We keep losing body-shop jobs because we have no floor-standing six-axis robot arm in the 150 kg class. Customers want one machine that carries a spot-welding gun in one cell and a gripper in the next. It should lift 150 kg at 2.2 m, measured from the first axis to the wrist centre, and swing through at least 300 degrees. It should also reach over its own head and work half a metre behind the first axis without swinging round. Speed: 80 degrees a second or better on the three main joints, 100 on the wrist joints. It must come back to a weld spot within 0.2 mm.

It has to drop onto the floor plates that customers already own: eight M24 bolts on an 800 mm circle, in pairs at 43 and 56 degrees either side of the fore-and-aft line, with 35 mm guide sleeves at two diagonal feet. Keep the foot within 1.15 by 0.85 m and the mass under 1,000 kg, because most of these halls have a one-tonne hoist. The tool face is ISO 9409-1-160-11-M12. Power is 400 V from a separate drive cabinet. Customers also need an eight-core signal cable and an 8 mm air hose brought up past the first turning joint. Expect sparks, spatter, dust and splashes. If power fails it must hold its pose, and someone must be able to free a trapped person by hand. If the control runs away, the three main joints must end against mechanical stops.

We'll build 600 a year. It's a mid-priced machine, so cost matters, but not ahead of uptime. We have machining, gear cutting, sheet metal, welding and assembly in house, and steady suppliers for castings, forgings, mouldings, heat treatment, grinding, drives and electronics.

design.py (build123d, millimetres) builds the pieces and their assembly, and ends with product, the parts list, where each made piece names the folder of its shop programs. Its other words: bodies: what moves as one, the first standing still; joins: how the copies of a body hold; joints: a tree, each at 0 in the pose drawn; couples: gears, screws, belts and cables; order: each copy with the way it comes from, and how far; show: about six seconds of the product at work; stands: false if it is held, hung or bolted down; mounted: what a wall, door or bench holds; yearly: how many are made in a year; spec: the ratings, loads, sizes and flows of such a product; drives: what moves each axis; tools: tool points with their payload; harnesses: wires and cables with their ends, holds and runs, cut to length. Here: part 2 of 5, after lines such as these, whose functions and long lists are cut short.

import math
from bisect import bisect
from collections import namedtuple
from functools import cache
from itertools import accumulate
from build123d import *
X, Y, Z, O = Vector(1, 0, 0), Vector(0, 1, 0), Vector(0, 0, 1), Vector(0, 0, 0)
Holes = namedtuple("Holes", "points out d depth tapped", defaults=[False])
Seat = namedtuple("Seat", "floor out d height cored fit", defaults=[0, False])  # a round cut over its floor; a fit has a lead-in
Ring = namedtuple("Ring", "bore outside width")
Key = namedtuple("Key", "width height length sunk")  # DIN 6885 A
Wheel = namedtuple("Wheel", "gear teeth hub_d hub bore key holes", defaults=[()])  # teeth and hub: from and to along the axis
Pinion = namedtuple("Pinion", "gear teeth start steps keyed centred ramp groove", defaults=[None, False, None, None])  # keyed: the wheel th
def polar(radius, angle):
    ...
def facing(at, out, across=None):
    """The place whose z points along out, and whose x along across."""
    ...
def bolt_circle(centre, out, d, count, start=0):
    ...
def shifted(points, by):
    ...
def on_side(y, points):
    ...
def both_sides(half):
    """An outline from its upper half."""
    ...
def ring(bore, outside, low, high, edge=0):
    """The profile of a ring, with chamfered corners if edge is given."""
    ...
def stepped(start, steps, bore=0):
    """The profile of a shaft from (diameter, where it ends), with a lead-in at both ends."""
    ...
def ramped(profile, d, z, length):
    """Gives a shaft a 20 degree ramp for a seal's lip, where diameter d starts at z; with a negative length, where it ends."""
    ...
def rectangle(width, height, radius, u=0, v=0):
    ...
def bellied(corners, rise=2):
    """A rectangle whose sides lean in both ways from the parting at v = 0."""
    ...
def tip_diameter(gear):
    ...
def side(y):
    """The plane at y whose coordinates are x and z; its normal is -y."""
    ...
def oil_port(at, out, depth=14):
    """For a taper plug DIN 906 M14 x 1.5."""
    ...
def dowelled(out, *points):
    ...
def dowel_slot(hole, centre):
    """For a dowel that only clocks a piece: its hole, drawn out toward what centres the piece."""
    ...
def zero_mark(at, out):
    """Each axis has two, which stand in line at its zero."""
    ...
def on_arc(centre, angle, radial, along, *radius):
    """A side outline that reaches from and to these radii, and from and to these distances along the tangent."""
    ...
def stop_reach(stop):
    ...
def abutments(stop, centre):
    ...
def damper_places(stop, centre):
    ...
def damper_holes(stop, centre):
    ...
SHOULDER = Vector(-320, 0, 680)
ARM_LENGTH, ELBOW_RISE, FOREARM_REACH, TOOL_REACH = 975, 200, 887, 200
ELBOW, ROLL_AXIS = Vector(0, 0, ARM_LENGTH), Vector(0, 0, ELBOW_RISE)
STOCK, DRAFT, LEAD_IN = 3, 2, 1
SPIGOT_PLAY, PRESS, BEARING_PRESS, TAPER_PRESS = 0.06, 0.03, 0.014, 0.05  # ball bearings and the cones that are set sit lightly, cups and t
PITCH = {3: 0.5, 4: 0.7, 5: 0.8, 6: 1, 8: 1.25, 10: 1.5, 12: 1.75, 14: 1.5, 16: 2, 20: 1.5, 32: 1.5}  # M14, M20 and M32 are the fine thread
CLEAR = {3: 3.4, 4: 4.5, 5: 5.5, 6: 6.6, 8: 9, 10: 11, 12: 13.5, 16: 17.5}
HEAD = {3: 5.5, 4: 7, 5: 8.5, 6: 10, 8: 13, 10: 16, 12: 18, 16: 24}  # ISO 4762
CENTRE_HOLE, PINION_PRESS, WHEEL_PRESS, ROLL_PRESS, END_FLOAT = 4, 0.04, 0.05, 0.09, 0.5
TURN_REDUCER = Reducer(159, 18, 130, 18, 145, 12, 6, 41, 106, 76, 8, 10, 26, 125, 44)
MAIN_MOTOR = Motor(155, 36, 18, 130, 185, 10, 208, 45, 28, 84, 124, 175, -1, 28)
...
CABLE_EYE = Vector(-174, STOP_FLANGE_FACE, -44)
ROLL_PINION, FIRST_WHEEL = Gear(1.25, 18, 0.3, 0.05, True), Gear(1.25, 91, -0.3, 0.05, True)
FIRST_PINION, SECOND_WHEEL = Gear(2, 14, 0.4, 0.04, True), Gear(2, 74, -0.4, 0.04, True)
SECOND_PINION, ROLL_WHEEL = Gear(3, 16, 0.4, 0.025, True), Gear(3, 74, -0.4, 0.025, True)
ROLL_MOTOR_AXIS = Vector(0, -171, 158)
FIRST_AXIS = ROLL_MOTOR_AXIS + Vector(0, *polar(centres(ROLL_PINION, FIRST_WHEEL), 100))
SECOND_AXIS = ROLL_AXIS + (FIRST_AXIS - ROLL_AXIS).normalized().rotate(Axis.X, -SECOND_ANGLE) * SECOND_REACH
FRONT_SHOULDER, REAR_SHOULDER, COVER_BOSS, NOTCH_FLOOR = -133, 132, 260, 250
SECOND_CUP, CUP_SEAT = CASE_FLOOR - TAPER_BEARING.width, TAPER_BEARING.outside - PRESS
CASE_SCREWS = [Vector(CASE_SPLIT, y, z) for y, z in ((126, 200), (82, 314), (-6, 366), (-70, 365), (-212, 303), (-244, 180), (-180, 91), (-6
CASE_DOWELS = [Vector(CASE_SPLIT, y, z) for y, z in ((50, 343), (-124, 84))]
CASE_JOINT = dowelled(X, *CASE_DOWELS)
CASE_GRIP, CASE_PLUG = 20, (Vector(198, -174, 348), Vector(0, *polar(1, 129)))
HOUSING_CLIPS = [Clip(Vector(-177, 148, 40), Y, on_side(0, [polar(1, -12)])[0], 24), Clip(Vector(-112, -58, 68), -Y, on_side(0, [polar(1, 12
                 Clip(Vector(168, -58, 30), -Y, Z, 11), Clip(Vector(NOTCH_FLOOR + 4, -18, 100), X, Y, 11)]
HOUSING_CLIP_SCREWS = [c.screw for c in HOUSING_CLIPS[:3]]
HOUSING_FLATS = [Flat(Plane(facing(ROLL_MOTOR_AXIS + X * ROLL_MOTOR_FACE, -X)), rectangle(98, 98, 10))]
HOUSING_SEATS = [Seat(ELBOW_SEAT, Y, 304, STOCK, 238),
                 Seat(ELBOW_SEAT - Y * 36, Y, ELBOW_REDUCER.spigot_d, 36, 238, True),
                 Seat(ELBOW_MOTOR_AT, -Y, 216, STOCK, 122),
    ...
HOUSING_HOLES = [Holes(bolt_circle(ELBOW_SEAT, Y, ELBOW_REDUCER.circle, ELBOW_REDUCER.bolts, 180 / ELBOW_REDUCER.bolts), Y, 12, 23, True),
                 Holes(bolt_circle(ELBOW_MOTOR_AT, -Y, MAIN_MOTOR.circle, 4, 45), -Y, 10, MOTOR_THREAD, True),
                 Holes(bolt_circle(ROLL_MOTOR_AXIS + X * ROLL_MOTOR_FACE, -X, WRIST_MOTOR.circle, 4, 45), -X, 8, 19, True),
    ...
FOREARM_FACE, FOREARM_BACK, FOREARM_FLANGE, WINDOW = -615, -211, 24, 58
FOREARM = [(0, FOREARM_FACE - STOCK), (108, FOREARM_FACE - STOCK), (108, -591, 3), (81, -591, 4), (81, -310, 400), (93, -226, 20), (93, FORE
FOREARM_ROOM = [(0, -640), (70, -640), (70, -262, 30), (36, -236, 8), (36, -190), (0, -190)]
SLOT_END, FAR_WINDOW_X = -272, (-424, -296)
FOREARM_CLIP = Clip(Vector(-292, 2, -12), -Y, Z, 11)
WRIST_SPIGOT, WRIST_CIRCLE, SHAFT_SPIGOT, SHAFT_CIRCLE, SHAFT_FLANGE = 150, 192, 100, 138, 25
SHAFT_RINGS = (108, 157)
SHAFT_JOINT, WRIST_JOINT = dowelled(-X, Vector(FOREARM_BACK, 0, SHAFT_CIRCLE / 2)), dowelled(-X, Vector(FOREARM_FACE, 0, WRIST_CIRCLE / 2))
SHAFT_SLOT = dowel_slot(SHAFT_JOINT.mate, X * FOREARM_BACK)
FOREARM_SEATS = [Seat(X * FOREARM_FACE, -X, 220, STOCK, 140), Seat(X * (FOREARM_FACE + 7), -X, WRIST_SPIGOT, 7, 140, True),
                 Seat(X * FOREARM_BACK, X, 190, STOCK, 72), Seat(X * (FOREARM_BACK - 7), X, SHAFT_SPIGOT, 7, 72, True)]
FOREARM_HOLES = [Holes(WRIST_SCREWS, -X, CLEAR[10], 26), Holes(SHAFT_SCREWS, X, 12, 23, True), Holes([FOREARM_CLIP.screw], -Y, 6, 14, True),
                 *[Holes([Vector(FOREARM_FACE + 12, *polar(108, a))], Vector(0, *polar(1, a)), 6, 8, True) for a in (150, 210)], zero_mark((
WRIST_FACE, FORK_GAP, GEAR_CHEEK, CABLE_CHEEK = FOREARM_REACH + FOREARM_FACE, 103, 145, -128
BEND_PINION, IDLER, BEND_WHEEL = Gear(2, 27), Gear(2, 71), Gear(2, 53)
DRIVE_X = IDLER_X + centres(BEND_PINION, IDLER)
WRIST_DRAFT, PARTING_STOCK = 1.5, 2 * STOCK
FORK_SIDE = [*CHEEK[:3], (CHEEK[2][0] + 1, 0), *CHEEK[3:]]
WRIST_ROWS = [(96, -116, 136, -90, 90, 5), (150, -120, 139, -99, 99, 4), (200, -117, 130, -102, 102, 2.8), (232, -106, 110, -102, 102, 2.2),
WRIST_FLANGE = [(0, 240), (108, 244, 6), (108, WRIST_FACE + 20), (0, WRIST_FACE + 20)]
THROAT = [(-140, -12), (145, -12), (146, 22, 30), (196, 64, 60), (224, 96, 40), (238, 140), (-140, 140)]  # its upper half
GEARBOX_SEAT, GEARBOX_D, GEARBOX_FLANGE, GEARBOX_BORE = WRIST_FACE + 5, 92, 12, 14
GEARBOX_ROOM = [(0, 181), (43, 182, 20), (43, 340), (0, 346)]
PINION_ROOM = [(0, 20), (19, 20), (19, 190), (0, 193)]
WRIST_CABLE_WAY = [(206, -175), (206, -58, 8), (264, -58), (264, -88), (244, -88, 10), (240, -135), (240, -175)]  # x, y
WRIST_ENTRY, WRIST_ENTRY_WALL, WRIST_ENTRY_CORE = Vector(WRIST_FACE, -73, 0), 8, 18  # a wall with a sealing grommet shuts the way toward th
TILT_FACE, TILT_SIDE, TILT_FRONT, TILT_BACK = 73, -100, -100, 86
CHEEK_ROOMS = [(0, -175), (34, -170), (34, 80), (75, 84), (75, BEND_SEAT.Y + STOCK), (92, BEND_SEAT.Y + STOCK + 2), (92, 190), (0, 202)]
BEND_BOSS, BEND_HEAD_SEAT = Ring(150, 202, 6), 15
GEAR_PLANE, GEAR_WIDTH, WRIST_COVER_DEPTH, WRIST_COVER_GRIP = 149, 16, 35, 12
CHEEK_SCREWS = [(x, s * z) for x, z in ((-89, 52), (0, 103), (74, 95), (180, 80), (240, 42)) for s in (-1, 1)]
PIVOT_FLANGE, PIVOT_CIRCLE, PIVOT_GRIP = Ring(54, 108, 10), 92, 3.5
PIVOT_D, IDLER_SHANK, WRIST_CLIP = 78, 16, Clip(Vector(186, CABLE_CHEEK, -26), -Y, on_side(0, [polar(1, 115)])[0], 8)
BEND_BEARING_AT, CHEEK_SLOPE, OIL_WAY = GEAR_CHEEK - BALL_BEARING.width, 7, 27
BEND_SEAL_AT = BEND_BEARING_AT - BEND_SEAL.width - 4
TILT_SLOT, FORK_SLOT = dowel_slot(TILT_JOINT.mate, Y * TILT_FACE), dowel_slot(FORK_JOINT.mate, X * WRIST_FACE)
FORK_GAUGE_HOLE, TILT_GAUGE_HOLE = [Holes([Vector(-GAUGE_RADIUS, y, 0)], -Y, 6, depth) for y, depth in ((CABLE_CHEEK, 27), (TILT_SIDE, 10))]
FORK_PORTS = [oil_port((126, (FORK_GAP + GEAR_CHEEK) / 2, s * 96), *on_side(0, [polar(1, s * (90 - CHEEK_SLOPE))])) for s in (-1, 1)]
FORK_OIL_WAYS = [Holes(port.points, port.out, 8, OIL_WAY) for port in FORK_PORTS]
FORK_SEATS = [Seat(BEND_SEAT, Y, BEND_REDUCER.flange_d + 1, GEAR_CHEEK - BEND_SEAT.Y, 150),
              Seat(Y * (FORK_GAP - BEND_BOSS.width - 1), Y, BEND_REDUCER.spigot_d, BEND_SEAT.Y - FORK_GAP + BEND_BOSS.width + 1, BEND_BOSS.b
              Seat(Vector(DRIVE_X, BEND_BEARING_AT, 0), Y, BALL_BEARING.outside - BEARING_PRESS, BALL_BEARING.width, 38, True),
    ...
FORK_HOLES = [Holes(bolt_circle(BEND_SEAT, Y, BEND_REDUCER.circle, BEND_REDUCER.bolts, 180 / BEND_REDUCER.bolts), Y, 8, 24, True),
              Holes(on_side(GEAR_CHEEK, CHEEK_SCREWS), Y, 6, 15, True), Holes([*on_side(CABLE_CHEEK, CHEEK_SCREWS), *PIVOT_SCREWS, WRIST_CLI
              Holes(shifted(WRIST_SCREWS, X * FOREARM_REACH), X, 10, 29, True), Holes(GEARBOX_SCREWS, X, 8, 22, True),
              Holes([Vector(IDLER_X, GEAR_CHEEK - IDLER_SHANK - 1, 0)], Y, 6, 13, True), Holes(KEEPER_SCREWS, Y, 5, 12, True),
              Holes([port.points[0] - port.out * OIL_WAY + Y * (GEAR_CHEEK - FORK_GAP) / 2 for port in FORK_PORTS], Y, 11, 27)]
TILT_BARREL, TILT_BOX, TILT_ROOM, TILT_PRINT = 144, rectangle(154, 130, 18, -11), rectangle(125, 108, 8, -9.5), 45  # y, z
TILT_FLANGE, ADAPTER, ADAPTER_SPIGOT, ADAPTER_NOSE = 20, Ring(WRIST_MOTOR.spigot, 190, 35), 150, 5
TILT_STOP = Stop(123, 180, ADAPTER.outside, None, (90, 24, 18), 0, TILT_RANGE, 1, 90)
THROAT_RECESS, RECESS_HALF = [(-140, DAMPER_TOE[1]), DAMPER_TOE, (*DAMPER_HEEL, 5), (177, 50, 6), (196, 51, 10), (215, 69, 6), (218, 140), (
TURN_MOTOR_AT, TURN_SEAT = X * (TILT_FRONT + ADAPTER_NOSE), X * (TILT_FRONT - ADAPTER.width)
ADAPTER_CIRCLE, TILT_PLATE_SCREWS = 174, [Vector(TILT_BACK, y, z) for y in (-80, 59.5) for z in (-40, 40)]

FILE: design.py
ADAPTER_HOLES = [Holes(bolt_circle(Z * ADAPTER.width, Z, ADAPTER_CIRCLE, 8, 22.5), Z, CLEAR[8], ADAPTER.width + 1),
                 Holes(bolt_circle(Z * ADAPTER.width, Z, TURN_REDUCER.circle, TURN_REDUCER.bolts, 15), Z, 6, 14, True),
                 Holes(bolt_circle(Z * -ADAPTER_NOSE, Z, TURN_MOTOR.circle, 4, 45), -Z, 8, 13, True)]
ADAPTER_PORTS = [oil_port((0, s * ADAPTER.outside / 2, 12), Y * s) for s in (-1, 1)]
ADAPTER_OIL_WAYS = [Holes(port.points, port.out, 6, (ADAPTER.outside - ADAPTER.bore) / 2 + 1) for port in ADAPTER_PORTS]
# Tool face: ISO 9409-1-160-11-M12; z = 0 on the reducer's output
DISC_FACE, DISC_GRIP = TOOL_REACH + TURN_SEAT.X - TURN_REDUCER.reach, 6
DISC_PROFILE = [(END_CAP.outside / 2, 0), (TURN_REDUCER.output_d / 2, 0), (TURN_REDUCER.output_d / 2, -5), (54, -6), (94, -6), (100, 0), (100, DISC_FACE - 1), (99, DISC_FACE),
                (51, DISC_FACE), (50, DISC_FACE - 1), (50, DISC_FACE - 8), (END_CAP.outside / 2 + LEAD_IN, DISC_FACE - 8), (END_CAP.outside / 2, DISC_FACE - 8 - LEAD_IN)]
DISC_SCREWS = bolt_circle(Z * DISC_GRIP, Z, TURN_REDUCER.output_circle, TURN_REDUCER.output_bolts, 22.5)
TOOL_DOWEL, *TOOL_THREADS = bolt_circle(Z * DISC_FACE, Z, 160, 12, 270)
DISC_JOINT = dowelled(Z, X * TURN_REDUCER.output_circle / 2)
TOOL_DOWEL_HOLE, RECESS_FLOOR = Holes([TOOL_DOWEL], Z, 12, 15), Z * (DISC_FACE - 8)
DISC_SLOT = dowel_slot(Holes(shifted(DISC_JOINT.tight.points, RECESS_FLOOR), Z, DOWEL.outside, RECESS_FLOOR.Z + 1), RECESS_FLOOR)
DISC_MARK, ADAPTER_MARK = zero_mark((100, 0, 6), X), zero_mark((ADAPTER.outside / 2, 0, ADAPTER.width - 7), X)
DISC_SEATS = [Seat(p, Z, 18, 10) for p in DISC_SCREWS]
DISC_HOLES = [Holes(DISC_SCREWS, Z, CLEAR[10], DISC_GRIP + 1), Holes(TOOL_THREADS, Z, 12, 18, True)]
PIVOT_STEPS = [(PIVOT_FLANGE.outside, 0), (PIVOT_D - SPIGOT_PLAY, TILT_SIDE - CABLE_CHEEK), (TILT_BEARING.bore + BEARING_PRESS, TILT_SIDE - CABLE_CHEEK + TILT_BEARING.width)]
PIVOT_PROFILE = stepped(-PIVOT_FLANGE.width, PIVOT_STEPS, PIVOT_FLANGE.bore)
PIVOT_HOLES = [Holes(bolt_circle(Z * -PIVOT_FLANGE.width, Z, PIVOT_CIRCLE, 4, 45), -Z, CLEAR[6], PIVOT_FLANGE.width + 1)]
PIVOT_SEATS = [Seat(p, -Z, HEAD[6] + 1, PIVOT_FLANGE.width - PIVOT_GRIP) for p in bolt_circle(Z * -PIVOT_GRIP, Z, PIVOT_CIRCLE, 4, 45)]
IDLER_STEPS = [(BALL_BEARING.bore - SPIGOT_PLAY / 2, GEAR_CHEEK), (27, GEAR_PLANE + 2), (BALL_BEARING.bore + BEARING_PRESS, GEAR_PLANE + GEAR_WIDTH - END_FLOAT)]
IDLER_PIN = stepped(GEAR_CHEEK - IDLER_SHANK, IDLER_STEPS)
IDLER_PIN_HOLES = [Holes([Z * IDLER_PIN[-1][1]], Z, CLEAR[6], 37)]
IDLER_BORE = BALL_BEARING.outside - BEARING_PRESS
IDLER_FACE, IDLER_HUB = GEAR_PLANE + GEAR_WIDTH, Ring(IDLER_BORE, 60, 6)
IDLER_PROFILE = [(21, GEAR_PLANE), *ring(IDLER_BORE, tip_diameter(IDLER), GEAR_PLANE, IDLER_FACE, 0.5)[:4], (IDLER_HUB.outside / 2, IDLER_FACE),
                 *ring(IDLER_BORE, IDLER_HUB.outside, IDLER_FACE, IDLER_FACE + IDLER_HUB.width, 0.5)[2:6], (IDLER_BORE / 2, GEAR_PLANE + 2), (21, GEAR_PLANE + 2)]
IDLER_GROOVE = ring(BORE_CIRCLIP.bore, BORE_CIRCLIP.outside, IDLER_FACE, IDLER_FACE + BORE_CIRCLIP_GROOVE)  # DIN 472
SCREW_RECESS = both_sides([(-8, 8, 7.5), (20, 8)])
WRIST_COVER_SEATS = [Seat(Vector(x, z, WRIST_COVER_GRIP), Z, 12, 2) for x, z in CHEEK_SCREWS]
WRIST_COVER_HOLES = [Holes([s.floor for s in WRIST_COVER_SEATS], Z, CLEAR[6], WRIST_COVER_GRIP + 1)]

# ---- Gears and shafts; z is the place along their axis in the housing
ROLL_KEY, FIRST_KEY, SECOND_KEY, BEND_KEY, GEARBOX_KEY = Key(22, 14, 40, 9), Key(8, 7, 25, 4), Key(12, 8, 36, 5), Key(6, 6, 14, 3.5), Key(5, 5, 20, 3)
BALL_SEAT, TAPER_SEAT = BALL_BEARING.bore + BEARING_PRESS, TAPER_BEARING.bore + BEARING_PRESS
PULLER_THREADS = Holes(bolt_circle(Z * 214, Z, 160, 2, 90), Z, 12, 20, True)
ROLL_HUB = Wheel(ROLL_WHEEL, (169, 214), 112, (REAR_SHOULDER + REAR_BEARING.width, 214), 88, ROLL_KEY, [PULLER_THREADS])
FIRST_HUB = Wheel(FIRST_WHEEL, (170, 188), 42, (170, 200), 24, FIRST_KEY)
SECOND_HUB = Wheel(SECOND_WHEEL, (217, 245), 60, (217, 257), 40, SECOND_KEY)
BEND_HUB = Wheel(BEND_WHEEL, (GEAR_PLANE, GEAR_PLANE + GEAR_WIDTH), 36, (GEAR_PLANE, 170), 20, BEND_KEY)
GEARBOX_HUB = Wheel(None, None, 27.9, (14, 38), GEARBOX_BORE, GEARBOX_KEY)  # the angle gearbox's hollow output
FIRST_SHAFT = Pinion(FIRST_PINION, (200, 248), CASE_FLOOR - BALL_BEARING.width,
                     [(BALL_SEAT, CASE_FLOOR), (24 + PRESS, 200), (tip_diameter(FIRST_PINION), 248), (24, COVER_BOSS), (BALL_SEAT, COVER_BOSS + BALL_BEARING.width)], FIRST_HUB)
SECOND_SHAFT = Pinion(SECOND_PINION, (168, 217), CASE_FLOOR - 15,
                      [(TAPER_SEAT, CASE_FLOOR), (31, 168), (tip_diameter(SECOND_PINION), 217), (SECOND_HUB.bore + WHEEL_PRESS, 257), (31, COVER_BOSS), (TAPER_SEAT, COVER_BOSS + 15)], SECOND_HUB)
BEND_SHAFT = Pinion(BEND_PINION, (148, 166), 12, [(GEARBOX_BORE - SPIGOT_PLAY / 2, 40), (16, BEND_SEAL_AT - 4), (BALL_SEAT, GEAR_CHEEK), (27, 148), (tip_diameter(BEND_PINION), 166)], GEARBOX_HUB,
                    centred=True, ramp=(BALL_SEAT, BEND_SEAL_AT - 4, 3.5), groove=(BALL_SEAT, BEND_BEARING_AT - CIRCLIP_GROOVE / 2, CIRCLIP_GROOVE, (BALL_SEAT - CIRCLIP.bore) / 2))
# Motor pinions, from the motor's flange
SWING_SHAFT = Pinion(SWING_PINION, (45, 73), SHAFT_END - PINION_SHANK, [(MAIN_MOTOR.socket + PINION_PRESS, SHAFT_END), (42, 45), (tip_diameter(SWING_PINION), 73)])
ROLL_SHAFT = Pinion(ROLL_PINION, (36, 58), SHAFT_END - PINION_SHANK, [(WRIST_MOTOR.socket + PINION_PRESS, 36), (tip_diameter(ROLL_PINION), 58)])  # set to depth in a gauge
CENTRE_TEETH, CENTRE_BORE, LOCK_NUT, HOLLOW_BORE = (189, 213), 106, Ring(85, 110, 16), 54  # the nut is M85 x 2
SPACER_AT = REAR_SHOULDER + REAR_BEARING.width - REAR_BEARING.cone - SPACER.width
HOLLOW_STEPS = [(SHAFT_SPIGOT - SPIGOT_PLAY, FOREARM_BACK), (FRONT_SEAL.bore, FOREARM_BACK + SHAFT_FLANGE), (114, FRONT_SHOULDER - FRONT_BEARING.width), (FRONT_BEARING.bore + TAPER_PRESS, -130),
                (98, SPACER_AT), (REAR_BEARING.bore + BEARING_PRESS, 163), (ROLL_HUB.bore + ROLL_PRESS, 212), (LOCK_NUT.bore - 3, 216), (LOCK_NUT.bore, 231), (REAR_SEAL.bore, 248)]
HOLLOW_START, HOLLOW_END, MOUTH_D, MOUTH_SEAT, LINER_SOCKET = FOREARM_BACK - 6, HOLLOW_STEPS[-1][1], 58, 14, 8
HOLLOW_PROFILE = [(MOUTH_D / 2, HOLLOW_START), *ramped(ramped(stepped(HOLLOW_START, HOLLOW_STEPS), *HOLLOW_STEPS[1], -9), *HOLLOW_STEPS[-1], -6)[1:-1], (MOUTH_D / 2, HOLLOW_END),
                  *[(d / 2, HOLLOW_END - MOUTH_SEAT) for d in (MOUTH_D, HOLLOW_BORE)], *[(d / 2, HOLLOW_START + MOUTH_SEAT) for d in (HOLLOW_BORE, MOUTH_D)]]
# A smooth tube between two flared mouths keeps the twisting wires off the cast bore; the front mouth guards them up to the forearm's clamp
LINER_AT = HOLLOW_START + MOUTH_SEAT - LINER_SOCKET
LINER = Ring(44, 50, HOLLOW_END - MOUTH_SEAT + LINER_SOCKET - LINER_AT - 2)
LINER_MOUTH, LINER_NOSE = [[(LINER.outside / 2 - grip, -MOUTH_SEAT), *stepped(-MOUTH_SEAT, [(MOUTH_D + 0.1, 0), (64, end)])[1:-1], (28, end), (23.5, end - 2.5), (LINER.bore / 2, end - 7),
                            (LINER.bore / 2, LINER_SOCKET - MOUTH_SEAT), (LINER.outside / 2 - grip, LINER_SOCKET - MOUTH_SEAT)] for end, grip in ((5, 0.05), (56, 0.1))]
HOLLOW_HOLES = [Holes(bolt_circle(Z * FOREARM_BACK, Z, SHAFT_CIRCLE, 12, 15), -Z, CLEAR[12], SHAFT_FLANGE + 1)]
HOLLOW_DOWEL_HOLE = dowelled(-Z, Vector(SHAFT_CIRCLE / 2, 0, FOREARM_BACK)).tight

# ---- Covers, brackets and fittings
COVER_RISE = [(CASE_SPLIT - STOCK, 0), (248, 1), (272, 20), (COVER_BACK, 48)]  # x, and how far the outline has drawn in
COVER_ROOM = [(CASE_SPLIT - 10, 7), (247, 8.5), (267, 25), (COVER_BACK - 7, 50)]
GATE_PAD = rectangle(12, 88, 3, 132, 200)
NOTCH = [(-40, 20), (40, 20), (39, 238, 38), (-39, 238, 38)]  # the cables' way into the hollow shaft
NOTCH_COVER, NOTCH_SCREWS = rectangle(122, 144, 12, 0, 174), [Vector(COVER_BACK, y, z) for y in (-51, 51) for z in (146, 226)]
NOTCH_COVER_HOLES = [(p.Y, p.Z, CLEAR[6]) for p in NOTCH_SCREWS]
COVER_SEATS = [Seat(ROLL_AXIS + X * (CASE_SPLIT + REAR_SEAL.width), -X, REAR_SEAL.outside, REAR_SEAL.width, 74, True),
               Seat(FIRST_AXIS + X * COVER_BOSS, -X, 68, STOCK), Seat(SECOND_AXIS + X * COVER_BOSS, -X, 90, STOCK),
               Seat(FIRST_AXIS + X * (COVER_BOSS + BALL_BEARING.width + END_FLOAT), -X, BALL_BEARING.outside - BEARING_PRESS, BALL_BEARING.width + END_FLOAT, 0, True),
               Seat(SECOND_AXIS + X * (COVER_BOSS + TAPER_BEARING.width + SHIM.width), -X, CUP_SEAT, TAPER_BEARING.width + SHIM.width, 0, True),
               Seat(FIRST_AXIS + X * (COVER_BOSS + BALL_BEARING.width + 2), -X, 38, 2), Seat(SECOND_AXIS + X * (COVER_BOSS + TAPER_BEARING.width + 2), -X, 42, 2),
               *[Seat(p + X * CASE_GRIP, X, 15, 16) for p in CASE_SCREWS]]
COVER_HOLES = [Holes(CASE_SCREWS, -X, CLEAR[8], CASE_GRIP + 1), Holes([HOUSING_CLIPS[3].screw, *NOTCH_SCREWS], X, 6, 12, True)]
PANEL_FLANGE, PANEL_TOP, PANEL_WALL, BRAKE_BOARD_Y = 8, -142, 5, -124
PANEL_SKIRT = [(-392, 466, 12), (-268, 480, 60), (-204, 506, 20), (-169, 478, 20), (-210, 379, 20), (-282, 379, 20)]
PANEL_CROWN = [(-346, 462, 10), (-268, 477, 60), (-206, 502, 18), (-173, 477, 18), (-212, 382, 18), (-262, 382, 18)]
BUTTONS_AT, BUTTON_ANGLE, BUTTON_PITCH, GUARD = Vector(-220, PANEL_TOP, 440), 68, 13, rectangle(102, 38, 18)
BUTTON_HOLES, GUARD_SCREW_HOLES = [(BUTTON_PITCH * (k - 2.5), 0, 10.5) for k in range(6)], [(s * 44, 0, CLEAR[3]) for s in (-1, 1)]
MEMBRANE_T, MEMBRANE_SQUEEZED, BUTTON_CAP = 1, 0.8, Ring(8, 10, 3.8)  # each cap ends flush with the guard, and stands 0.8 clear of its button
GUARD_HOLES = BUTTON_HOLES + GUARD_SCREW_HOLES
BUTTON_ROW = on_side(0, [polar(1, BUTTON_ANGLE)])[0]
BUTTONS, GUARD_SCREWS = [[BUTTONS_AT + BUTTON_ROW * u for u, _, _ in holes] for holes in (BUTTON_HOLES, GUARD_SCREW_HOLES)]
SERVICE_PLUG, SERVICE_HOLE = Vector(-291, PANEL_TOP, 445), 16
BRAKE_BOARD, BRAKE_BOARD_HOLES, BOARD_T = (88, 40), [(-40.5, -12), (40.5, -12)], 1.6
MEASURE_BOARD, MEASURE_BOARD_HOLES, STANDOFF = (120, 130), [(x, y) for x in (-54, 54) for y in (-59, 59)], 10
BRAKE_BOARD_AT = BUTTONS_AT + Y * (BRAKE_BOARD_Y - PANEL_TOP)
BRAKE_BOARD_SCREWS = [(facing(BRAKE_BOARD_AT, Y, BUTTON_ROW) * Pos(u, v)).position for u, v in BRAKE_BOARD_HOLES]
PANEL_HOLES = [Holes(PANEL_SCREWS, Y, CLEAR[6], PANEL_FLANGE + 1), Holes(BUTTONS, -Y, 8, PANEL_WALL + 1), Holes([SERVICE_PLUG], -Y, SERVICE_HOLE, PANEL_WALL + 1),
               Holes(GUARD_SCREWS, -Y, 3, PANEL_WALL + 1, True), Holes(BRAKE_BOARD_SCREWS, Y, 3, 8, True)]
SHEET, HATCH, MEASURE_BOARD_AT, BATTERY_AT, BATTERY = 3, rectangle(186, 256, 10), (0, -30), (0, 72), (56, 34, 18)
HATCH_HOLES = [*[(p.X - HATCH_AT.X, p.Z - HATCH_AT.Z, CLEAR[6]) for p in HATCH_SCREWS], *[(BATTERY_AT[0] + u, BATTERY_AT[1], CLEAR[3]) for u in (-20, 20)],
               *[(MEASURE_BOARD_AT[0] + u, MEASURE_BOARD_AT[1] + v, CLEAR[3]) for u, v in MEASURE_BOARD_HOLES]]
# The measurement board and its battery lie in a closed box behind the hatch
BOARD_BOX, BOARD_BOX_DEPTH, BOARD_BOX_WALL, BOARD_BOX_FLANGE = rectangle(HATCH_OPENING[0] - 2, HATCH_OPENING[1] - 2, 16), 61, 5, 3
GASKET_T, GASKET_SQUEEZED, GASKET_WINDOW, GASKET_HOLES = 2, 1.6, rectangle(*HATCH_OPENING, 16), HATCH_HOLES[:len(HATCH_SCREWS)]
BOARD_SOCKETS = {"J1": (30, 38), "J3": (-42, -42), "J4": (30, -42), "J6": (30, -2)}
BOX_ENTRIES = {ref: Vector(MEASURE_BOARD_AT[0] + u, MEASURE_BOARD_AT[1] + v, BOARD_BOX_DEPTH) for ref, (u, v) in BOARD_SOCKETS.items()}
BOARD_BOX_SEATS = [Seat(p - Z * (BOARD_BOX_WALL + 1), Z, BOX_GROMMET.outside, BOARD_BOX_WALL + 1) for p in BOX_ENTRIES.values()]
BOARD_BOX_HOLES = [Holes([Vector(u, v) for u, v, _ in GASKET_HOLES], -Z, CLEAR[6], BOARD_BOX_FLANGE + 1)]
COVER_RIM, TILT_PLATE_HOLES = 10, [(p.Y, p.Z, CLEAR[5]) for p in TILT_PLATE_SCREWS]
ARM_PLUG = [(0, 3), (ARM_PLUG_D / 2 + 4, 3), (ARM_PLUG_D / 2 + 6, 1), (ARM_PLUG_D / 2 + 6, 0), (ARM_PLUG_D / 2 - 0.15, 0), (ARM_PLUG_D / 2 - 0.15, -10), (ARM_PLUG_D / 2 - 1, -11), (0, -11)]
PLUG_GROOVE, TUBE_GROOVE = [(d, z, GROOVE_WIDTH, GROOVE_DEPTH) for d, z in ((ARM_PLUG_D, -6), (TUBE_SEAL.bore, 107))]  # the bore that the O-ring seals, and its place
STOP_PIN = stepped(0, [(STOP_SOCKET - 0.2, PEDESTAL_TOP - STOP_PIN_FOOT - 0.2), (STOP_PIN_D, STOP_PIN_TOP - STOP_PIN_FOOT)])
TUBE_MOUTH = [(TUBE_COLLAR.bore / 2 + flare, TUBE_SEAT + z) for flare, z in ((0, 12), (2.5, 3), (4.5, 0))]
CABLE_TUBE = TUBE_MOUTH + ramped(stepped(TUBE_SEAT, [(TUBE_SEAL.bore + 0.08, BASE_SEAT), (TUBE_COLLAR.outside, BASE_SEAT + TUBE_COLLAR.width), (TUBE_SEAL.bore, TUBE_TOP)], TUBE_COLLAR.bore),
                                 TUBE_SEAL.bore, TUBE_TOP, -8)[1:]
STOP_BLOCK, STOP_BLOCK_WIDTH, STOP_GRIP = [(6, -18), (14, -58, 6), (106, -58, 8), (110, 26, 6), (6, 26)], 56, 11  # outward and up from the front rib's hole
STOP_POCKET = rectangle(62, 46, 14, 62, -22)
RIB_ANGLE, STOP_WING, STOP_WING_T = 360 / SKIRT_RIBS, 88, 18  # its wings stand on the two ribs beside the front one
STOP_HOLES = [Holes([out * (SKIRT_RADIUS + STOP_GRIP) - X * SKIRT_RADIUS], out, CLEAR[16], STOP_GRIP + 1) for out in on_side(0, [polar(1, s * RIB_ANGLE) for s in (-1, 1)])]
STOP_SEATS = [Seat(hole.points[0], hole.out, HEAD[16] + 2, STOP_WING_T - STOP_GRIP) for hole in STOP_HOLES]
BAND_MIDDLE = (BAND_LOW + BAND_HIGH) / 2
BAND_SCREWS = [(Vector(*polar(BAND_RADIUS + BAND_T, a), z), Vector(*polar(1, a))) for a in POST_ANGLES[:2] for z in (-BAND_SCREW_SPAN / 2, BAND_SCREW_SPAN / 2)]
POST_HOLES = [Holes([O], -Z, 8, 15, True), Holes([Vector(POST / 2, 0, BAND_MIDDLE - POST_FOOT + s * BAND_SCREW_SPAN / 2) for s in (-1, 1)], X, 5, 11, True)]
# Bent sheet: the upright leg's outline stands on z = 0 in the plane y = 0; the foot's outline lies flat and reaches toward -y
Angle = namedtuple("Angle", "leg foot leg_holes foot_holes t lip", defaults=[5, 0])  # lip: a flange on top of the leg, toward +y
SWITCH_BRACKET = Angle([(-68, 10), (22, 10), (22, 16), (-35, 150, 30), (-21, 208, 3), (-128, 182, 3), (-129, 157, 3), (-92, 148, 20), (-81, 112, 30), (-68, 16)],
                       [(-68, 10), (22, 10), (22, 14), (82, 14, 3), (82, 50, 3), (-118, 50, 3), (-118, 14, 3), (-68, 14)], [], [(-p.X, 28, CLEAR[8]) for p in BRACKET_SCREWS])
ARM_BRACKET = Angle([(82, 10), (222, 10), (222, 35, 3), (82, 35, 3)], [(82, 10), (222, 10), (222, 14), (298, 14, 8), (298, 44, 8), (82, 44, 3)],
                    [(-p.X, 25, CLEAR[6]) for p in NOSE_SCREWS], [(284, 29, CLEAR[8]), (244, 29, CLEAR[8])])
ELBOW_BRACKET = Angle([(-28, 10), (28, 10), (28, 155, 6), (-28, 155, 6)], [(-28, 10), (28, 10), (28, 66, 4), (-28, 66, 4)],
                      [(0, 44, CLEAR[6]), (0, 110, CLEAR[6])], [(0, 28, CLEAR[6]), (0, 54, CLEAR[6])])
POWER_INLET, SIGNAL_INLET, USER_INLET, AIR_INLET, EARTH_STUD = (190, 70), (80, 110), (15, 120), (-50, 120), (328, 130)  # across and up the connector plate
POWER_CUTOUT, POWER_SCREWS = (112, 35), [Vector(x, y) for x in (-65, 65) for y in (-16, 16)]  # heavy-duty housing, size 24 B
FOOT_NOTCH = [(u - EARTH_BAR_AT.Y, v, r) for u, v, r in ((18, 36, 3), (18, 15, 8), (-18, 15, 8), (-18, 36, 3))]
CONNECTOR_PLATE = Angle([(-345, 6), (345, 6), (345, 166), (-345, 166)], [(-345, 6), (345, 6), (345, 36, 5), *FOOT_NOTCH, (-345, 36, 5)],
                        [(*SIGNAL_INLET, 20.4), (*USER_INLET, 12.4), (*AIR_INLET, 12.4), (*EARTH_STUD, CLEAR[6]), *[(POWER_INLET[0] + p.X, POWER_INLET[1] + p.Y, CLEAR[4]) for p in POWER_SCREWS]],
                        [(-p.Y, 22, CLEAR[6]) for p in PLATE_SCREWS], SHEET, 30)
# The junction box, from the middle of its rim; z points down into it
JUNCTION, JUNCTION_DEPTH, JUNCTION_WALL = rectangle(140, 208, 14), JUNCTION_AT.Z - JUNCTION_FOOT, 5
JUNCTION_LID_HOLES = [(u, v, CLEAR[5]) for u, v, _ in rectangle(118, 186, 0)]
JUNCTION_OPENING = both_sides([(-63, 76, 6), (-42, 97, 6), (42, 97, 6), (63, 76, 6)])
JUNCTION_INLET = Vector(PLATE_X - SHEET - JUNCTION_AT.X, POWER_INLET[0] + JUNCTION_AT.Y, JUNCTION_AT.Z - PLATE_FOOT - POWER_INLET[1])
JUNCTION_OUTLET = Holes([Vector(-8, -105, 52)], -Y, GLAND.outside, 14, True)
JUNCTION_FEET = [Vector(u, JUNCTION_AT.Y - EARTH_BAR_AT.Y, JUNCTION_DEPTH) for u, _, _ in EARTH_BAR_HOLES]
JUNCTION_SEATS = [seat for p in JUNCTION_FEET for seat in (Seat(p, Z, 28, STOCK), Seat(p - Z * JUNCTION_FLOOR, -Z, 26, STOCK))]
JUNCTION_HOLES = [Holes([Vector(u, v) for u, v, _ in JUNCTION_LID_HOLES], -Z, 5, 13, True), Holes(JUNCTION_FEET, Z, CLEAR[6], JUNCTION_FLOOR + 1),
                  Holes([JUNCTION_INLET + Vector(0, p.X, p.Y) for p in POWER_SCREWS], X, 4, 11, True)]
HOSE_CLAMP, HOSE_CLAMP_SCREWS = (30, 90, 30), 66
# The carrier stands on motor 6 and leads its wires out through the pivot, to the inner end of their spiral
CARRIER = Angle([(-10, 4), (10, 4), (10, 103, 3), (-10, 103, 3)], [(-10, 4), (10, 4), (10, 17, 3), (-10, 17, 3)], [(0, 91, 5.5)], [(s * 5, 12, CLEAR[4]) for s in (-1, 1)], 2)
CARRIER_PLACE = facing((TURN_MOTOR.square / 2 - 1, 0, TURN_MOTOR.box_at - 15), X, Y)
CARRIER_SCREWS = [(CARRIER_PLACE * Pos(u, -v)).position for u, v, _ in CARRIER.foot_holes]
CLIP_BAND, CLIP_FOOT, CLIP_WIDTH = 2.5, 2, 15


# ======== Features that the pieces share

def outline(corners, inset=0):
    """A face from corners (u, v) or (u, v, radius)."""
    turning = sum(a[0] * b[1] - a[1] * b[0] for a, b in zip(corners, [*corners[1:], corners[0]]))
    with BuildSketch() as sketch:
        Polygon(*[c[:2] for c in corners][::1 if turning > 0 else -1], align=None)
        for u, v, radius in (c for c in corners if len(c) == 3):
            fillet(sketch.vertices().sort_by_distance((u, v, 0))[0], radius)
        if inset:
            offset(amount=-inset)
    return sketch.face()


def spin(profile, at=O, axis=Z, mode=Mode.ADD):
    """Revolves a profile of (radius, height) about an axis."""
    revolve(facing(at, axis) * (Plane.XZ * outline(profile)), Axis(at, axis), mode=mode)


def pad(plane, corners, height, edge=0, draft=DRAFT, inset=0, mode=Mode.ADD):
    """A drafted extrusion with a rounded top edge; a negative height goes against the plane's normal."""
    with BuildPart() as block:
        flip = 1 if height > 0 else -1
        extrude(outline([(u, flip * v, *r) for u, v, *r in corners], inset), abs(height), taper=draft)
        if edge:
            fillet(block.edges().group_by(Axis.Z)[-1], edge)
    add(plane.location * Rot(90 - 90 * flip, 0, 0) * block.part, mode=mode)

def slab(corners, near, far, edge=0, draft=DRAFT, mode=Mode.ADD):
    """A side outline drawn out both ways from the parting at y = 0."""
    with BuildPart() as block:
        pad(side(0), corners, -near, edge, draft)
        pad(side(0), corners, -far, edge, draft)
    add(block.part, mode=mode)


def drafted(corners, height, mode=Mode.ADD):
    """A plan drawn out both ways from the parting at z = 0."""
    with BuildPart() as block:
        for s in (-1, 1):
            pad(Plane.XY, corners, s * height, draft=WRIST_DRAFT)
    add(block.part, mode=mode)


def trim_to_draft(x0=-400, x1=400, y0=-400, y1=400):
    drafted([(x0, y0), (x1, y0), (x1, y1), (x0, y1)], 150, Mode.INTERSECT)


def turned(profile):
    with BuildPart() as part:
        spin(profile)
    return part.part


def bosses(points, out, d, height, edge=2, mode=Mode.ADD):
    """Drafted round bosses whose tops lie at the points."""
    boss = turned([(0, -height), (d / 2 + height * math.tan(math.radians(DRAFT)), -height), (d / 2, 0, edge), (0, 0)])
    add([facing(p, out) * boss for p in points], mode=mode)


def stop_lug(stop, centre):
    (inner, outer), lean = stop_reach(stop), (ARM_PARTING - stop.y) * math.tan(math.radians(DRAFT))
    root = on_arc(centre, stop.angle, (inner - lean, outer + lean), (-stop.lug / 2 - lean, stop.lug / 2 + lean))
    with BuildPart() as lug:
        extrude(side(ARM_PARTING) * outline(root), ARM_PARTING - stop.y + stop.damper[1] / 2, taper=DRAFT)
        fillet(lug.edges() - lug.edges().group_by(Axis.Y)[-1], 3)
    add(lug.part)


def stop_abutments(stop, centre, wall):
    """They stand on the wall, with a fillet at the root of the loaded face."""
    length, width, _ = stop.damper
    gap = min(stop.y - width / 2 - wall, 10)
    for corners, place in zip(abutments(stop, centre), damper_places(stop, centre)):
        pad(side(wall - 12), corners, wall - 12 - stop.y - width / 2, 2, draft=0)
        out = place.z_axis.direction
        root = Plane(place.position + Y * (wall - stop.y), out, out.cross(Y))
        extrude(root * outline([(-4, -4), (gap, -4), (gap, 0), (0, 0, gap - 1), (0, gap), (-4, gap)]), length / 2 - 2, both=True)


def stop_backings(mode=Mode.ADD):
    for corners in STOP_BACKINGS:
        pad(side(FRAME_FAR - FRAME_WALL + 1), corners, FRAME_FAR - FRAME_WALL + 1 - STOP_ROOT, 3, mode=mode)


def blend(part, radius):
    """Rounds the corner where the last feature meets the rest."""
    fillet(part.edges(Select.NEW), radius)


def skim(flats):
    for flat in flats:
        pad(flat.plane, flat.corners, STOCK + 0.5, draft=0, inset=-0.5, mode=Mode.SUBTRACT)


def drilled_depth(holes):
    return holes.depth + 3 * PITCH[holes.d] if holes.tapped else holes.depth


def drill_size(holes):
    return round(holes.d - PITCH[holes.d] + 0.01, 1) if holes.tapped else holes.d


def drill(groups):
    bits = []
    for holes in groups:
        r, deep = drill_size(holes) / 2, drilled_depth(holes)
        thread = [(holes.d / 2, -holes.depth), (r, -holes.depth)] if holes.tapped else []
        bit = turned([(0, 0.5), (holes.d / 2, 0.5), *thread, (r, -deep), (0, -deep - 0.6 * r)])
        bits += [facing(p, holes.out) * bit for p in holes.points]
    if bits:
        add(bits, mode=Mode.SUBTRACT, clean=False)


def cut_slots(slots):
    for slot in slots:
        with BuildSketch(Plane(slot.at + slot.out * 0.5, slot.along, slot.out)) as mouth:
            SlotOverall(SLOT_LENGTH, SLOT_WIDTH)
        extrude(mouth.sketch, -slot.depth - 0.5, mode=Mode.SUBTRACT)


def machine(seats):
    cuts = []
    for s in seats:
        r = s.d / 2
        mouth = [(r, s.height - LEAD_IN), (r + LEAD_IN + 0.5, s.height + 0.5)] if s.fit else [(r, s.height + 0.5)]
        cuts.append(facing(s.floor, s.out) * turned([(0, 0), (r, 0), *mouth, (0, s.height + 0.5)]))
    add(cuts, mode=Mode.SUBTRACT)


def cut_teeth(gear, low, high):
    """Cuts involute gaps of 20 degrees into a blank; a tooth stands on +x."""
    angle, pitch = math.radians(20), gear.module * gear.teeth / 2
    base, tip, root = pitch * math.cos(angle), tip_diameter(gear) / 2 + 0.1, pitch - gear.module * (1.25 - gear.shift)
    thick = gear.module * (math.pi / 2 + 2 * gear.shift * math.tan(angle)) - gear.thinning

    def flank(radius, way):
        roll = math.acos(min(base / radius, 1))
        half = thick / (2 * pitch) + math.tan(angle) - angle - math.tan(roll) + roll
        return polar(radius, way * (180 / gear.teeth - math.degrees(half)))

    start = max(base, root)
    with BuildSketch() as gap:
        with BuildLine():
            for way in (-1, 1):
                ThreePointArc(flank(start, way), flank((start + tip) / 2, way), flank(tip, way))
                if root < base:
                    Line(flank(root, way), flank(base, way))
            Line(flank(root, -1), flank(root, 1))
            Polyline(flank(tip, -1), (tip + gear.module, 0), flank(tip, 1))
        make_face()
    extrude([Pos(0, 0, low) * Rot(0, 0, (k + 0.5) * 360 / gear.teeth) * gap.face() for k in range(gear.teeth)], high - low, dir=Z, mode=Mode.SUBTRACT)


def key_seat(key, d, at):
    with BuildSketch(Plane.YZ.offset(d / 2 - key.sunk)) as slot:
        with Locations((0, at)):
            SlotOverall(key.length, key.width, rotation=90)
    extrude(slot.sketch, key.height, mode=Mode.SUBTRACT)


def keyway_top(key, d):
    return d / 2 - key.sunk + key.height + 0.3


def keyway(wheel):
    with BuildSketch(Plane.XY.offset(wheel.hub[0])) as slot:
        Rectangle(keyway_top(wheel.key, wheel.bore), wheel.key.width, align=(Align.MIN, Align.CENTER))
    extrude(slot.sketch, wheel.hub[1] - wheel.hub[0], mode=Mode.SUBTRACT)


def face_groove(o_ring, at=O, into=Z):
    spin(ring(o_ring - 1, o_ring - 1 + 2 * GROOVE_WIDTH, -1, GROOVE_DEPTH), at, into, Mode.SUBTRACT)


def round_groove(d, middle, width=GROOVE_WIDTH, depth=GROOVE_DEPTH):
    spin(ring(d - 2 * depth, d + 1, middle - width / 2, middle + width / 2), mode=Mode.SUBTRACT)


def section(x, y0, y1, z0, z1, fullness, mid):
    """A rounded outline across x, widest at the parting mid, with draft both ways."""
    y, half, edges = (y0 + y1) / 2, (y1 - y0) / 2, []
    for high in (z1 - mid, z0 - mid):
        lean = math.tan(math.radians(DRAFT)) * abs(high)
        turns = [k * math.pi / 400 for k in range(401)]
        rise = [math.sin(t) ** (2 / fullness) if 0 < k < 400 else 0 for k, t in enumerate(turns)]
        fine = [Vector(x, y + (half - lean * r) * math.copysign(abs(math.cos(t)) ** (2 / fullness), math.cos(t)), mid + high * r) for t, r in zip(turns, rise)]
        run = [0, *accumulate((b - a).length for a, b in zip(fine, fine[1:]))]
        spots = [(bisect(run, s := run[-1] * k / 16) - 1, s) for k in range(1, 16)]
        points = [fine[0], *(fine[i] + (fine[i + 1] - fine[i]) * ((s - run[i]) / (run[i + 1] - run[i])) for i, s in spots), fine[-1]]
        ways = [Vector(0, -lean, way * high).normalized() * (run[-1] / 16) for way in (1, -1)]
        edges.append(Edge.make_spline(points, ways, parameters=list(range(17)), scale=False))
    return Wire(edges)


def arm_body(wall=0):
    along = Plane(O, x_dir=Z, z_dir=Y)
    return Solid.make_loft([along * section(z, x0 + wall, x1 - wall, y0 + wall, y1 - wall, ARM_FULLNESS, ARM_PARTING) for z, x0, x1, y0, y1 in ARM_ROWS])


# ======== Links: each as it is cast, then as it is machined

@cache
def base_room():
    with BuildPart() as room:
        for corners, top in ((PLINTH, PLINTH_TOP), (SIDE_PADS, SIDE_PAD_TOP), (HAUNCHES, HAUNCH_TOP), (FRONT_PAD, FRONT_PAD_TOP)):
            pad(Plane.XY, corners, top - BASE_WALL, 6, inset=BASE_WALL)
        spin(BASE_HUB, mode=Mode.SUBTRACT)
        spin(DOME_ROOM)
        spin(BASE_RING_RIB, mode=Mode.SUBTRACT)
        for angle in (49.5, 130.5, 229.5, 310.5):
            pad(Plane.XY.offset(BASE_SEAT).rotated((0, 0, angle)), both_sides([(198, 9), (440, 9)]), -95, 3, mode=Mode.SUBTRACT)
        bosses(shifted(POSTS, Z * -POST_GRIP), -Z, 26, 20, mode=Mode.SUBTRACT)
        bosses([Z * TUBE_SEAT], -Z, 124, 12, mode=Mode.SUBTRACT)
        pad(Plane.XY.rotated((0, 0, CHANNEL_ANGLE)), CHANNEL, CHANNEL_TOP, CHANNEL_ARCH)
        bosses([PLINTH_CLIP.screw], -Z, 16, 68, mode=Mode.SUBTRACT)
        bosses([STOP_DRAIN], -Z, 24, 24, mode=Mode.SUBTRACT)
        pad(Plane.XY, PEDESTAL_ROOM, PEDESTAL_TOP - BASE_WALL, 8)
        bosses(shifted(FLOOR_BOLTS, Z * -STOCK), -Z, FOOT_D - 14, PLINTH_TOP - 6, mode=Mode.SUBTRACT)
        spin([(0, 60), (47.5, 60), (46, 130), (0, 130)])
    return room.part


@cache
def base_skin():
    sole = Plane.XY.offset(BASE_SOLE)
    with BuildPart() as box:
        slab(BOX_SIDE, -BOX_HALF, BOX_HALF, 6, draft=0)
        slab(BOX_ROOM, BOX_WALL - BOX_HALF, BOX_HALF - BOX_WALL, draft=0, mode=Mode.SUBTRACT)
        with BuildSketch(Plane(facing(BOX_WINDOW_AT, X))):
            RectangleRounded(*BOX_WINDOW, 24)
        extrude(amount=80, mode=Mode.SUBTRACT)
    with BuildPart() as base:
        pad(sole, PLINTH, PLINTH_TOP - BASE_SOLE, 7)
        spin(DOME)
        blend(base, 8)
        pad(sole, SIDE_PADS, SIDE_PAD_TOP - BASE_SOLE, 7)
        pad(sole, HAUNCHES, HAUNCH_TOP - BASE_SOLE, 9)
        pad(sole, BOX_HEEL, PLINTH_TOP - BASE_SOLE - 1, 3)
        pad(sole, FRONT_PAD, FRONT_PAD_TOP - BASE_SOLE, 12)
        pad(sole, PEDESTAL, PEDESTAL_TOP - BASE_SOLE, 16, draft=6)
        revolve(Plane.XZ.rotated((0, 0, -SHIELD_ARC / 2)) * outline(SHIELD), Axis.Z, SHIELD_ARC)
        add(box.part)
        bosses(shifted(FLOOR_BOLTS, Z * -STOCK), -Z, FOOT_D - 14, PLINTH_TOP - 6)
        for top in (*shifted(BARE_BOSSES, Z * STOCK), BASE_CLIP.screw, TRAY_CLIP.screw):
            bosses([top], Z, 20, top.Z - BOX_FLOOR + 3)
    return base.part


def make_base():
    with BuildPart() as base:
        add(base_skin())
        add(base_room(), mode=Mode.SUBTRACT)
        machine(BASE_SEATS)
        cut_slots([SWING_SLOT])
        drill(BASE_HOLES)
    return base.part


@cache
def frame_skin():
    with BuildPart() as foot:
        pad(Plane.XY.offset(DECK - 6), TOWER_FOOT, 6, draft=0, inset=-14)
        pad(Plane.XY.offset(DECK - 3), TOWER_FOOT, 20, draft=0)
        blend(foot, 12)
    with BuildPart() as frame:
        slab(NECK, FRAME_NEAR, FRAME_FAR, 9)
        slab(BUTTRESS, -58, 58, 14)
        blend(frame, 10)
        spin(SHOULDER_BOSS, SHOULDER, Y)
        slab(LIFTING_LUG, -18, 18, 6)
        slab(LUG_BEAD, -25, 25, 5)
        pad(side(FRAME_NEAR + 2), TOWER_PAD, 4, 1)
        spin(TURNTABLE)
        add(foot.part)
        slab(CLAMP_STEP, -46, 46, 8)
        pad(side(FRAME_FAR - FRAME_WALL), FAR_WALL, -FRAME_WALL, 4)
        pad(Plane.XY.offset(322), DECK_BLOCK, DECK - 323, 5, draft=0)
        pad(Plane.XY.offset(326), DECK_TAB, -14, 3, draft=0)
        for flat in FRAME_FLATS:
            pad(flat.plane.offset(-14), flat.corners, 14 + STOCK, draft=0)
        with BuildSketch(Plane.XY.offset(FRAME_SOLE + 1)):
            with PolarLocations(SKIRT_RADIUS - 12, SKIRT_RIBS):
                RectangleRounded(24, SKIRT_RIB_WIDTH, 5)
        extrude(amount=88)
        for x in STRIPS:
            pad(side(FRAME_NEAR + 8), [(x + u, STRIP_Z + v, 15) for u, v in both_sides([(-16, 64), (16, 64)])], FRAME_NEAR + 8 - STRIP_FACE, 3)
        bosses(on_side(-122, BOSS_STUDS), -Y, 26, 10)
        bosses(on_side(-34, LUG_STUDS), -Y, 28, 34)
        bosses(on_side(-26, [LIFTING_EYE]), -Y, 56, 14, 4)
        add([facing(p, Y) * turned(BOSS_DIMPLE) for p in bolt_circle(SHOULDER + Y * -116, Y, BOSS_DIMPLE_CIRCLE, BOSS_DIMPLES, 180 / BOSS_DIMPLES)], mode=Mode.SUBTRACT)
        stop_backings()
        stop_abutments(SHOULDER_STOP, SHOULDER, FRAME_FAR)
        bosses([MEDIA_CLIP.screw], MEDIA_CLIP.out, 22, 12)
        bosses([FRAME_CLIP.screw], Z, 22, 12)
        bosses(MEDIA_OUTLETS, X, 24, 12)
    return frame.part


@cache
def frame_rooms():
    """The oil rooms of axes 1 and 2, and the cable room between them."""
    with BuildPart() as tower:
        slab(NECK_ROOM, FRAME_NEAR + FRAME_WALL, FRAME_FAR - FRAME_WALL, draft=0)
        slab(BUTTRESS_ROOM, -47, 47, draft=0)
        spin([(0, -100), (217, -100), (217, 100), (0, 100)], SHOULDER, Y, Mode.SUBTRACT)
        stop_backings(Mode.SUBTRACT)
        bosses([TOWER_CLIP.screw], Y, 20, 60, mode=Mode.SUBTRACT)
        pad(side(POCKET_FLOOR + POCKET_WALL), PANEL_OPENING, 60, draft=0, inset=-POCKET_WALL, mode=Mode.SUBTRACT)
        with BuildSketch(Plane(facing(HATCH_AT, Y))):
            RectangleRounded(*HATCH_OPENING, 16)
        extrude(amount=30, both=True)
        with BuildSketch(Plane(facing(FRAME_EXIT + Z * 14, X))):
            RectangleRounded(64, 64, 20)
        extrude(amount=20, both=True)
    with BuildPart() as rooms:
        add(tower.part)
        pad(side(POCKET_FLOOR), PANEL_OPENING, 86, draft=0)
        spin(TURNTABLE_ROOM)
        bosses(shifted(SWING_MOTOR_SCREWS[:2], Z * -26), -Z, 20, 12, mode=Mode.SUBTRACT)
        spin([(0, -30), (61, -30), (61, 20), (0, 20)], SWING_MOTOR_AT)
        spin(SHOULDER_ROOM, SHOULDER, Y)
    return rooms.part


def make_frame():
    with BuildPart() as frame:
        add(frame_skin())
        add(frame_rooms(), mode=Mode.SUBTRACT)
        skim(FRAME_FLATS)
        machine(FRAME_SEATS)
        drill([EYE_HOLE, *FRAME_HOLES])
    return frame.part


@cache
def lower_arm_skin():
    with BuildPart() as arm:
        add(arm_body())
        bosses([ARM_PLUG_AT], -Y, ARM_PLUG_D + 18, 30, 3)
        blend(arm, 6)
        spin(TOP_HUB, ELBOW, Y)
        blend(arm, 10)
        spin(LOW_HUB, O, Y)
        bosses(ARM_STUDS, -Y, 26, 22, 3)
        pad(side(ARM_RIDGE_Y + 12), ARM_RIDGE, 12, 3)
        for stop, centre in ARM_LUGS:
            stop_lug(stop, centre)
        bosses([ARM_CLIP_SCREWS[0], ARM_EARTH + Y * STOCK], Y, 24, 15)
        bosses(ARM_CLIP_SCREWS[1:], -Y, 20, 50)
    return arm.part


@cache
def lower_arm_room():
    with BuildPart() as room:
        add(arm_body(ARM_WALL))
        for centre, floor, rim, radius in ((O, LOW_FLOOR, LOW_RIM, 170), (ELBOW, TOP_FLOOR, TOP_RIM, 142)):
            spin([(0, floor - 40), (radius, floor - 40), (radius, rim), (0, rim)], centre, Y, Mode.SUBTRACT)
        for stop, centre in ARM_LUGS:  # a rib from wall to wall behind each lug
            pad(side(LOW_SEAT), on_arc(centre, stop.angle, (stop.radius - LUG_RIB / 2, stop.radius + LUG_RIB / 2), (-45, 45), 4), LOW_SEAT - TOP_RIM, draft=0, mode=Mode.SUBTRACT)
        spin(LOW_HUB_ROOM, O, Y)
        spin(TOP_HUB_ROOM, ELBOW, Y)
        pad(side(ARM_PARTING), NEAR_WINDOW, 66)
        pad(side(ARM_PARTING + 40), FAR_WINDOW, -76)
        bosses([ARM_PLUG_AT - Y * 24], -Y, ARM_PLUG_D - 10, 70)
    return room.part


def make_lower_arm():
    with BuildPart() as arm:
        add(lower_arm_skin())
        add(lower_arm_room(), mode=Mode.SUBTRACT)
        machine(ARM_SEATS)
        cut_slots(ARM_SLOTS)
        drill(ARM_HOLES)
    return arm.part


def gear_case():
    pad(Plane.YZ.offset(CASE_FLOOR - 5), GEAR_CASE, CASE_SPLIT + STOCK - CASE_FLOOR + 5, draft=0)
    loft([Plane.YZ.offset(CASE_FLOOR - 5) * outline(GEAR_CASE), Plane.YZ.offset(CASE_FRONT + 6) * outline(GEAR_CASE, 34)])


def case_bosses(mode=Mode.ADD):
    boss = turned([(0, -44), (10, -34, 6), (10, STOCK), (0, STOCK)])
    add([facing(p, X) * boss for p in CASE_SCREWS + CASE_DOWELS], mode=mode)


@cache
def housing_skin():
    with BuildPart() as housing:
        spin(ROLL_TUBE, ROLL_AXIS, X)
        slab(WEB, -WEB_HALF, WEB_HALF, 12)
        blend(housing, 16)
        spin(ELBOW_HUB, O, Y)
        gear_case()
        case_bosses()
        pad(side(STOP_FLANGE_FACE), STOP_FLANGE, STOP_FLANGE_T, 4)
        pad(HOUSING_FLATS[0].plane.offset(STOCK), HOUSING_FLATS[0].corners, ROLL_MOTOR_FACE - CASE_FLOOR, draft=0)
        for x in HOUSING_LUGS:
            slab([(x - 30, 290), (x + 30, 290), (x + 16, HOUSING_LUG_Z + 17, 15), (x - 16, HOUSING_LUG_Z + 17, 15)], -22, 22, 4)
        pad(side(-70), NOSE_PAD, -70 - NOSE_PAD_FACE, 3)
        pad(Plane.XY.offset(-70), ELBOW_PAD, ELBOW_PAD_FACE + 70, 2)
        bosses([TUBE_PLUG_AT], Z, 34, 18, 3)
        bosses([CASE_PLUG[0]], CASE_PLUG[1], 36, 8)
        bosses([Vector(-101, 30, -99), Vector(214, -58, 58)], -Y, 26, 40, 3)
        stop_abutments(ELBOW_STOP, O, STOP_FLANGE_FACE)
        bosses(HOUSING_CLIP_SCREWS[:1], Y, 20, 52)
        bosses(HOUSING_CLIP_SCREWS[1:], -Y, 22, 16)
        bosses([CABLE_EYE - Y * 32], -Y, 38, 58, mode=Mode.SUBTRACT)
    return housing.part


@cache
def housing_rooms():
    """The oil rooms of axes 3 and 4."""
    with BuildPart() as elbow:
        spin(ELBOW_HUB_ROOM, O, Y)
        slab(WEB_ROOM, HOUSING_WALL - WEB_HALF + 11, WEB_HALF - HOUSING_WALL, draft=0)
        with BuildPart(mode=Mode.SUBTRACT):
            spin([(0, -220), (118, -220), (118, -80), (100, -52), (100, 220), (0, 220)], ROLL_AXIS, X)
            gear_case()
        spin(ring(0, ELBOW_RELIEF, 55, 72), O, Y)
    with BuildPart() as rooms:
        spin(ROLL_TUBE_ROOM, ROLL_AXIS, X)
        spin(ring(0, ELBOW_RELIEF + 2 * HOUSING_WALL, 55 - HOUSING_WALL, HOUSING_FAR), O, Y, Mode.SUBTRACT)
        with BuildPart():
            pad(Plane.YZ.offset(CASE_SPLIT + 30), GEAR_CASE, CASE_FLOOR - CASE_SPLIT - 30, 5, draft=0, inset=HOUSING_WALL)
            case_bosses(Mode.SUBTRACT)
        spin([(0, ROLL_MOTOR_FACE - 20), (36, ROLL_MOTOR_FACE - 20), (36, CASE_SPLIT), (0, CASE_SPLIT)], ROLL_MOTOR_AXIS, X)
        add(elbow.part)
    return rooms.part


def make_arm_housing():
    with BuildPart() as housing:
        add(housing_skin())
        add(housing_rooms(), mode=Mode.SUBTRACT)
        split(bisect_by=Plane.YZ.offset(CASE_SPLIT), keep=Keep.BOTTOM)
        skim(HOUSING_FLATS)
        machine(HOUSING_SEATS)
        drill([*HOUSING_HOLES, CASE_JOINT.tight])
    return housing.part


@cache
def forearm_casting():
    with BuildPart() as forearm:
        spin(FOREARM, O, X)
        spin(FOREARM_ROOM, O, X, Mode.SUBTRACT)
        for (start, end), way in (((FOREARM_FACE - WINDOW, SLOT_END), 1), (FAR_WINDOW_X, -1)):
            with BuildSketch(side(0)):
                with Locations(((start + end) / 2, 0)):
                    SlotOverall(end - start, WINDOW)
            extrude(amount=way * 120, mode=Mode.SUBTRACT)
        bosses([FOREARM_CLIP.screw], -Y, 18, 70)
    return forearm.part


def make_forearm():
    with BuildPart() as forearm:
        add(forearm_casting())
        machine(FOREARM_SEATS)
        for bore in SHAFT_RINGS:
            face_groove(bore, X * FOREARM_BACK, -X)
        cut_slots([SHAFT_SLOT])
        drill([*FOREARM_HOLES, WRIST_JOINT.tight])
    return forearm.part


def fork_throat(profile, half, radius):
    with BuildPart() as throat:
        extrude(side(0) * outline(profile), 2 * half, both=True)
        pad(Plane.XY.offset(-20), rectangle(800, 2 * (half - 20 * math.tan(math.radians(WRIST_DRAFT))), 5), 200, draft=-WRIST_DRAFT, mode=Mode.INTERSECT)
        fillet([edge for edge in throat.edges() if abs(edge.center().Y) > 1 and edge.center().X > 100], radius)
        split(bisect_by=Plane.XY)
        mirror(about=Plane.XY)
    return throat.part


@cache
def wrist_fork_skin():
    with BuildPart() as fork:
        extrude(side(0) * outline(FORK_SIDE), 2 * GEAR_CHEEK, both=True)
        trim_to_draft(y0=CABLE_CHEEK - PARTING_STOCK, y1=GEAR_CHEEK + PARTING_STOCK)
        add(Solid.make_loft([section(*row, 0) for row in WRIST_ROWS]))
        for profile, face in ((WRIST_FLANGE, WRIST_FACE), (ring(0, WRIST_SPIGOT + 8, WRIST_FACE, WRIST_FACE + 20), GEARBOX_SEAT)):
            with BuildPart():
                spin(profile, O, X)
                trim_to_draft(x1=face + PARTING_STOCK)
        add(fork_throat(THROAT, FORK_GAP, 6), mode=Mode.SUBTRACT)
        add(fork_throat(THROAT_RECESS, RECESS_HALF, 3), mode=Mode.SUBTRACT)
        with BuildPart():
            spin(ring(0, BEND_BOSS.outside, 0, FORK_GAP + 8), O, Y)
            trim_to_draft(y0=FORK_GAP - BEND_BOSS.width)
    return fork.part

@cache
def wrist_fork_rooms():
    """The gearbox's room, the bores of both cheeks and the cable way; each runs on into its core prints."""
    with BuildPart() as rooms:
        spin(GEARBOX_ROOM, O, X)
        spin(PINION_ROOM, X * DRIVE_X, Y)
        spin(CHEEK_ROOMS, O, Y)
        drafted(WRIST_CABLE_WAY, 16)
        spin([(0, -12), (WRIST_ENTRY_CORE / 2, -12), (WRIST_ENTRY_CORE / 2, 32), (0, 33)], WRIST_ENTRY, X)
    return rooms.part


def make_wrist_fork():
    with BuildPart() as fork:
        add(wrist_fork_skin())
        add(wrist_fork_rooms(), mode=Mode.SUBTRACT)
        split(bisect_by=side(GEAR_CHEEK), keep=Keep.TOP)
        split(bisect_by=side(CABLE_CHEEK), keep=Keep.BOTTOM)
        r = (WRIST_SPIGOT - SPIGOT_PLAY) / 2
        spin([(0, GEARBOX_SEAT), (r - LEAD_IN, GEARBOX_SEAT), (r, GEARBOX_SEAT - LEAD_IN), (r, WRIST_FACE), (112, WRIST_FACE), (112, 290), (0, 290)], O, X, Mode.SUBTRACT)
        machine(FORK_SEATS)
        cut_slots([FORK_SLOT])
        drill([*FORK_HOLES, *FORK_PORTS, *damper_holes(TILT_STOP, O), FORK_GAUGE_HOLE])
        drill(FORK_OIL_WAYS)
    return fork.part


@cache
def tilt_housing_skin():
    with BuildPart() as housing:
        extrude(Plane.YZ * outline(bellied(TILT_BOX)), 2 * TILT_BACK, both=True)
        with BuildPart():
            spin(ring(0, TILT_BARREL, 2 * TILT_SIDE, 2 * TILT_FACE), O, Y)
            trim_to_draft(y0=TILT_SIDE - PARTING_STOCK, y1=TILT_FACE + PARTING_STOCK)
        with BuildPart():
            spin(ring(0, ADAPTER.outside, 2 * TILT_FRONT, 0), O, X)
            trim_to_draft(x1=TILT_FRONT + TILT_FLANGE + 1)
        trim_to_draft(TILT_FRONT - PARTING_STOCK, TILT_BACK + PARTING_STOCK)
    return housing.part


@cache
def tilt_housing_room():
    """It runs on into a core print at both ends and at the bearing."""
    with BuildPart() as room:
        extrude(Plane.YZ * outline(bellied(TILT_ROOM, 1)), 2 * TILT_BACK, both=True)
        spin(ring(0, 90, 2 * TILT_SIDE, 0), O, Y)
        trim_to_draft(TILT_FRONT - TILT_PRINT, TILT_BACK + TILT_PRINT, TILT_SIDE - TILT_PRINT)
    return room.part
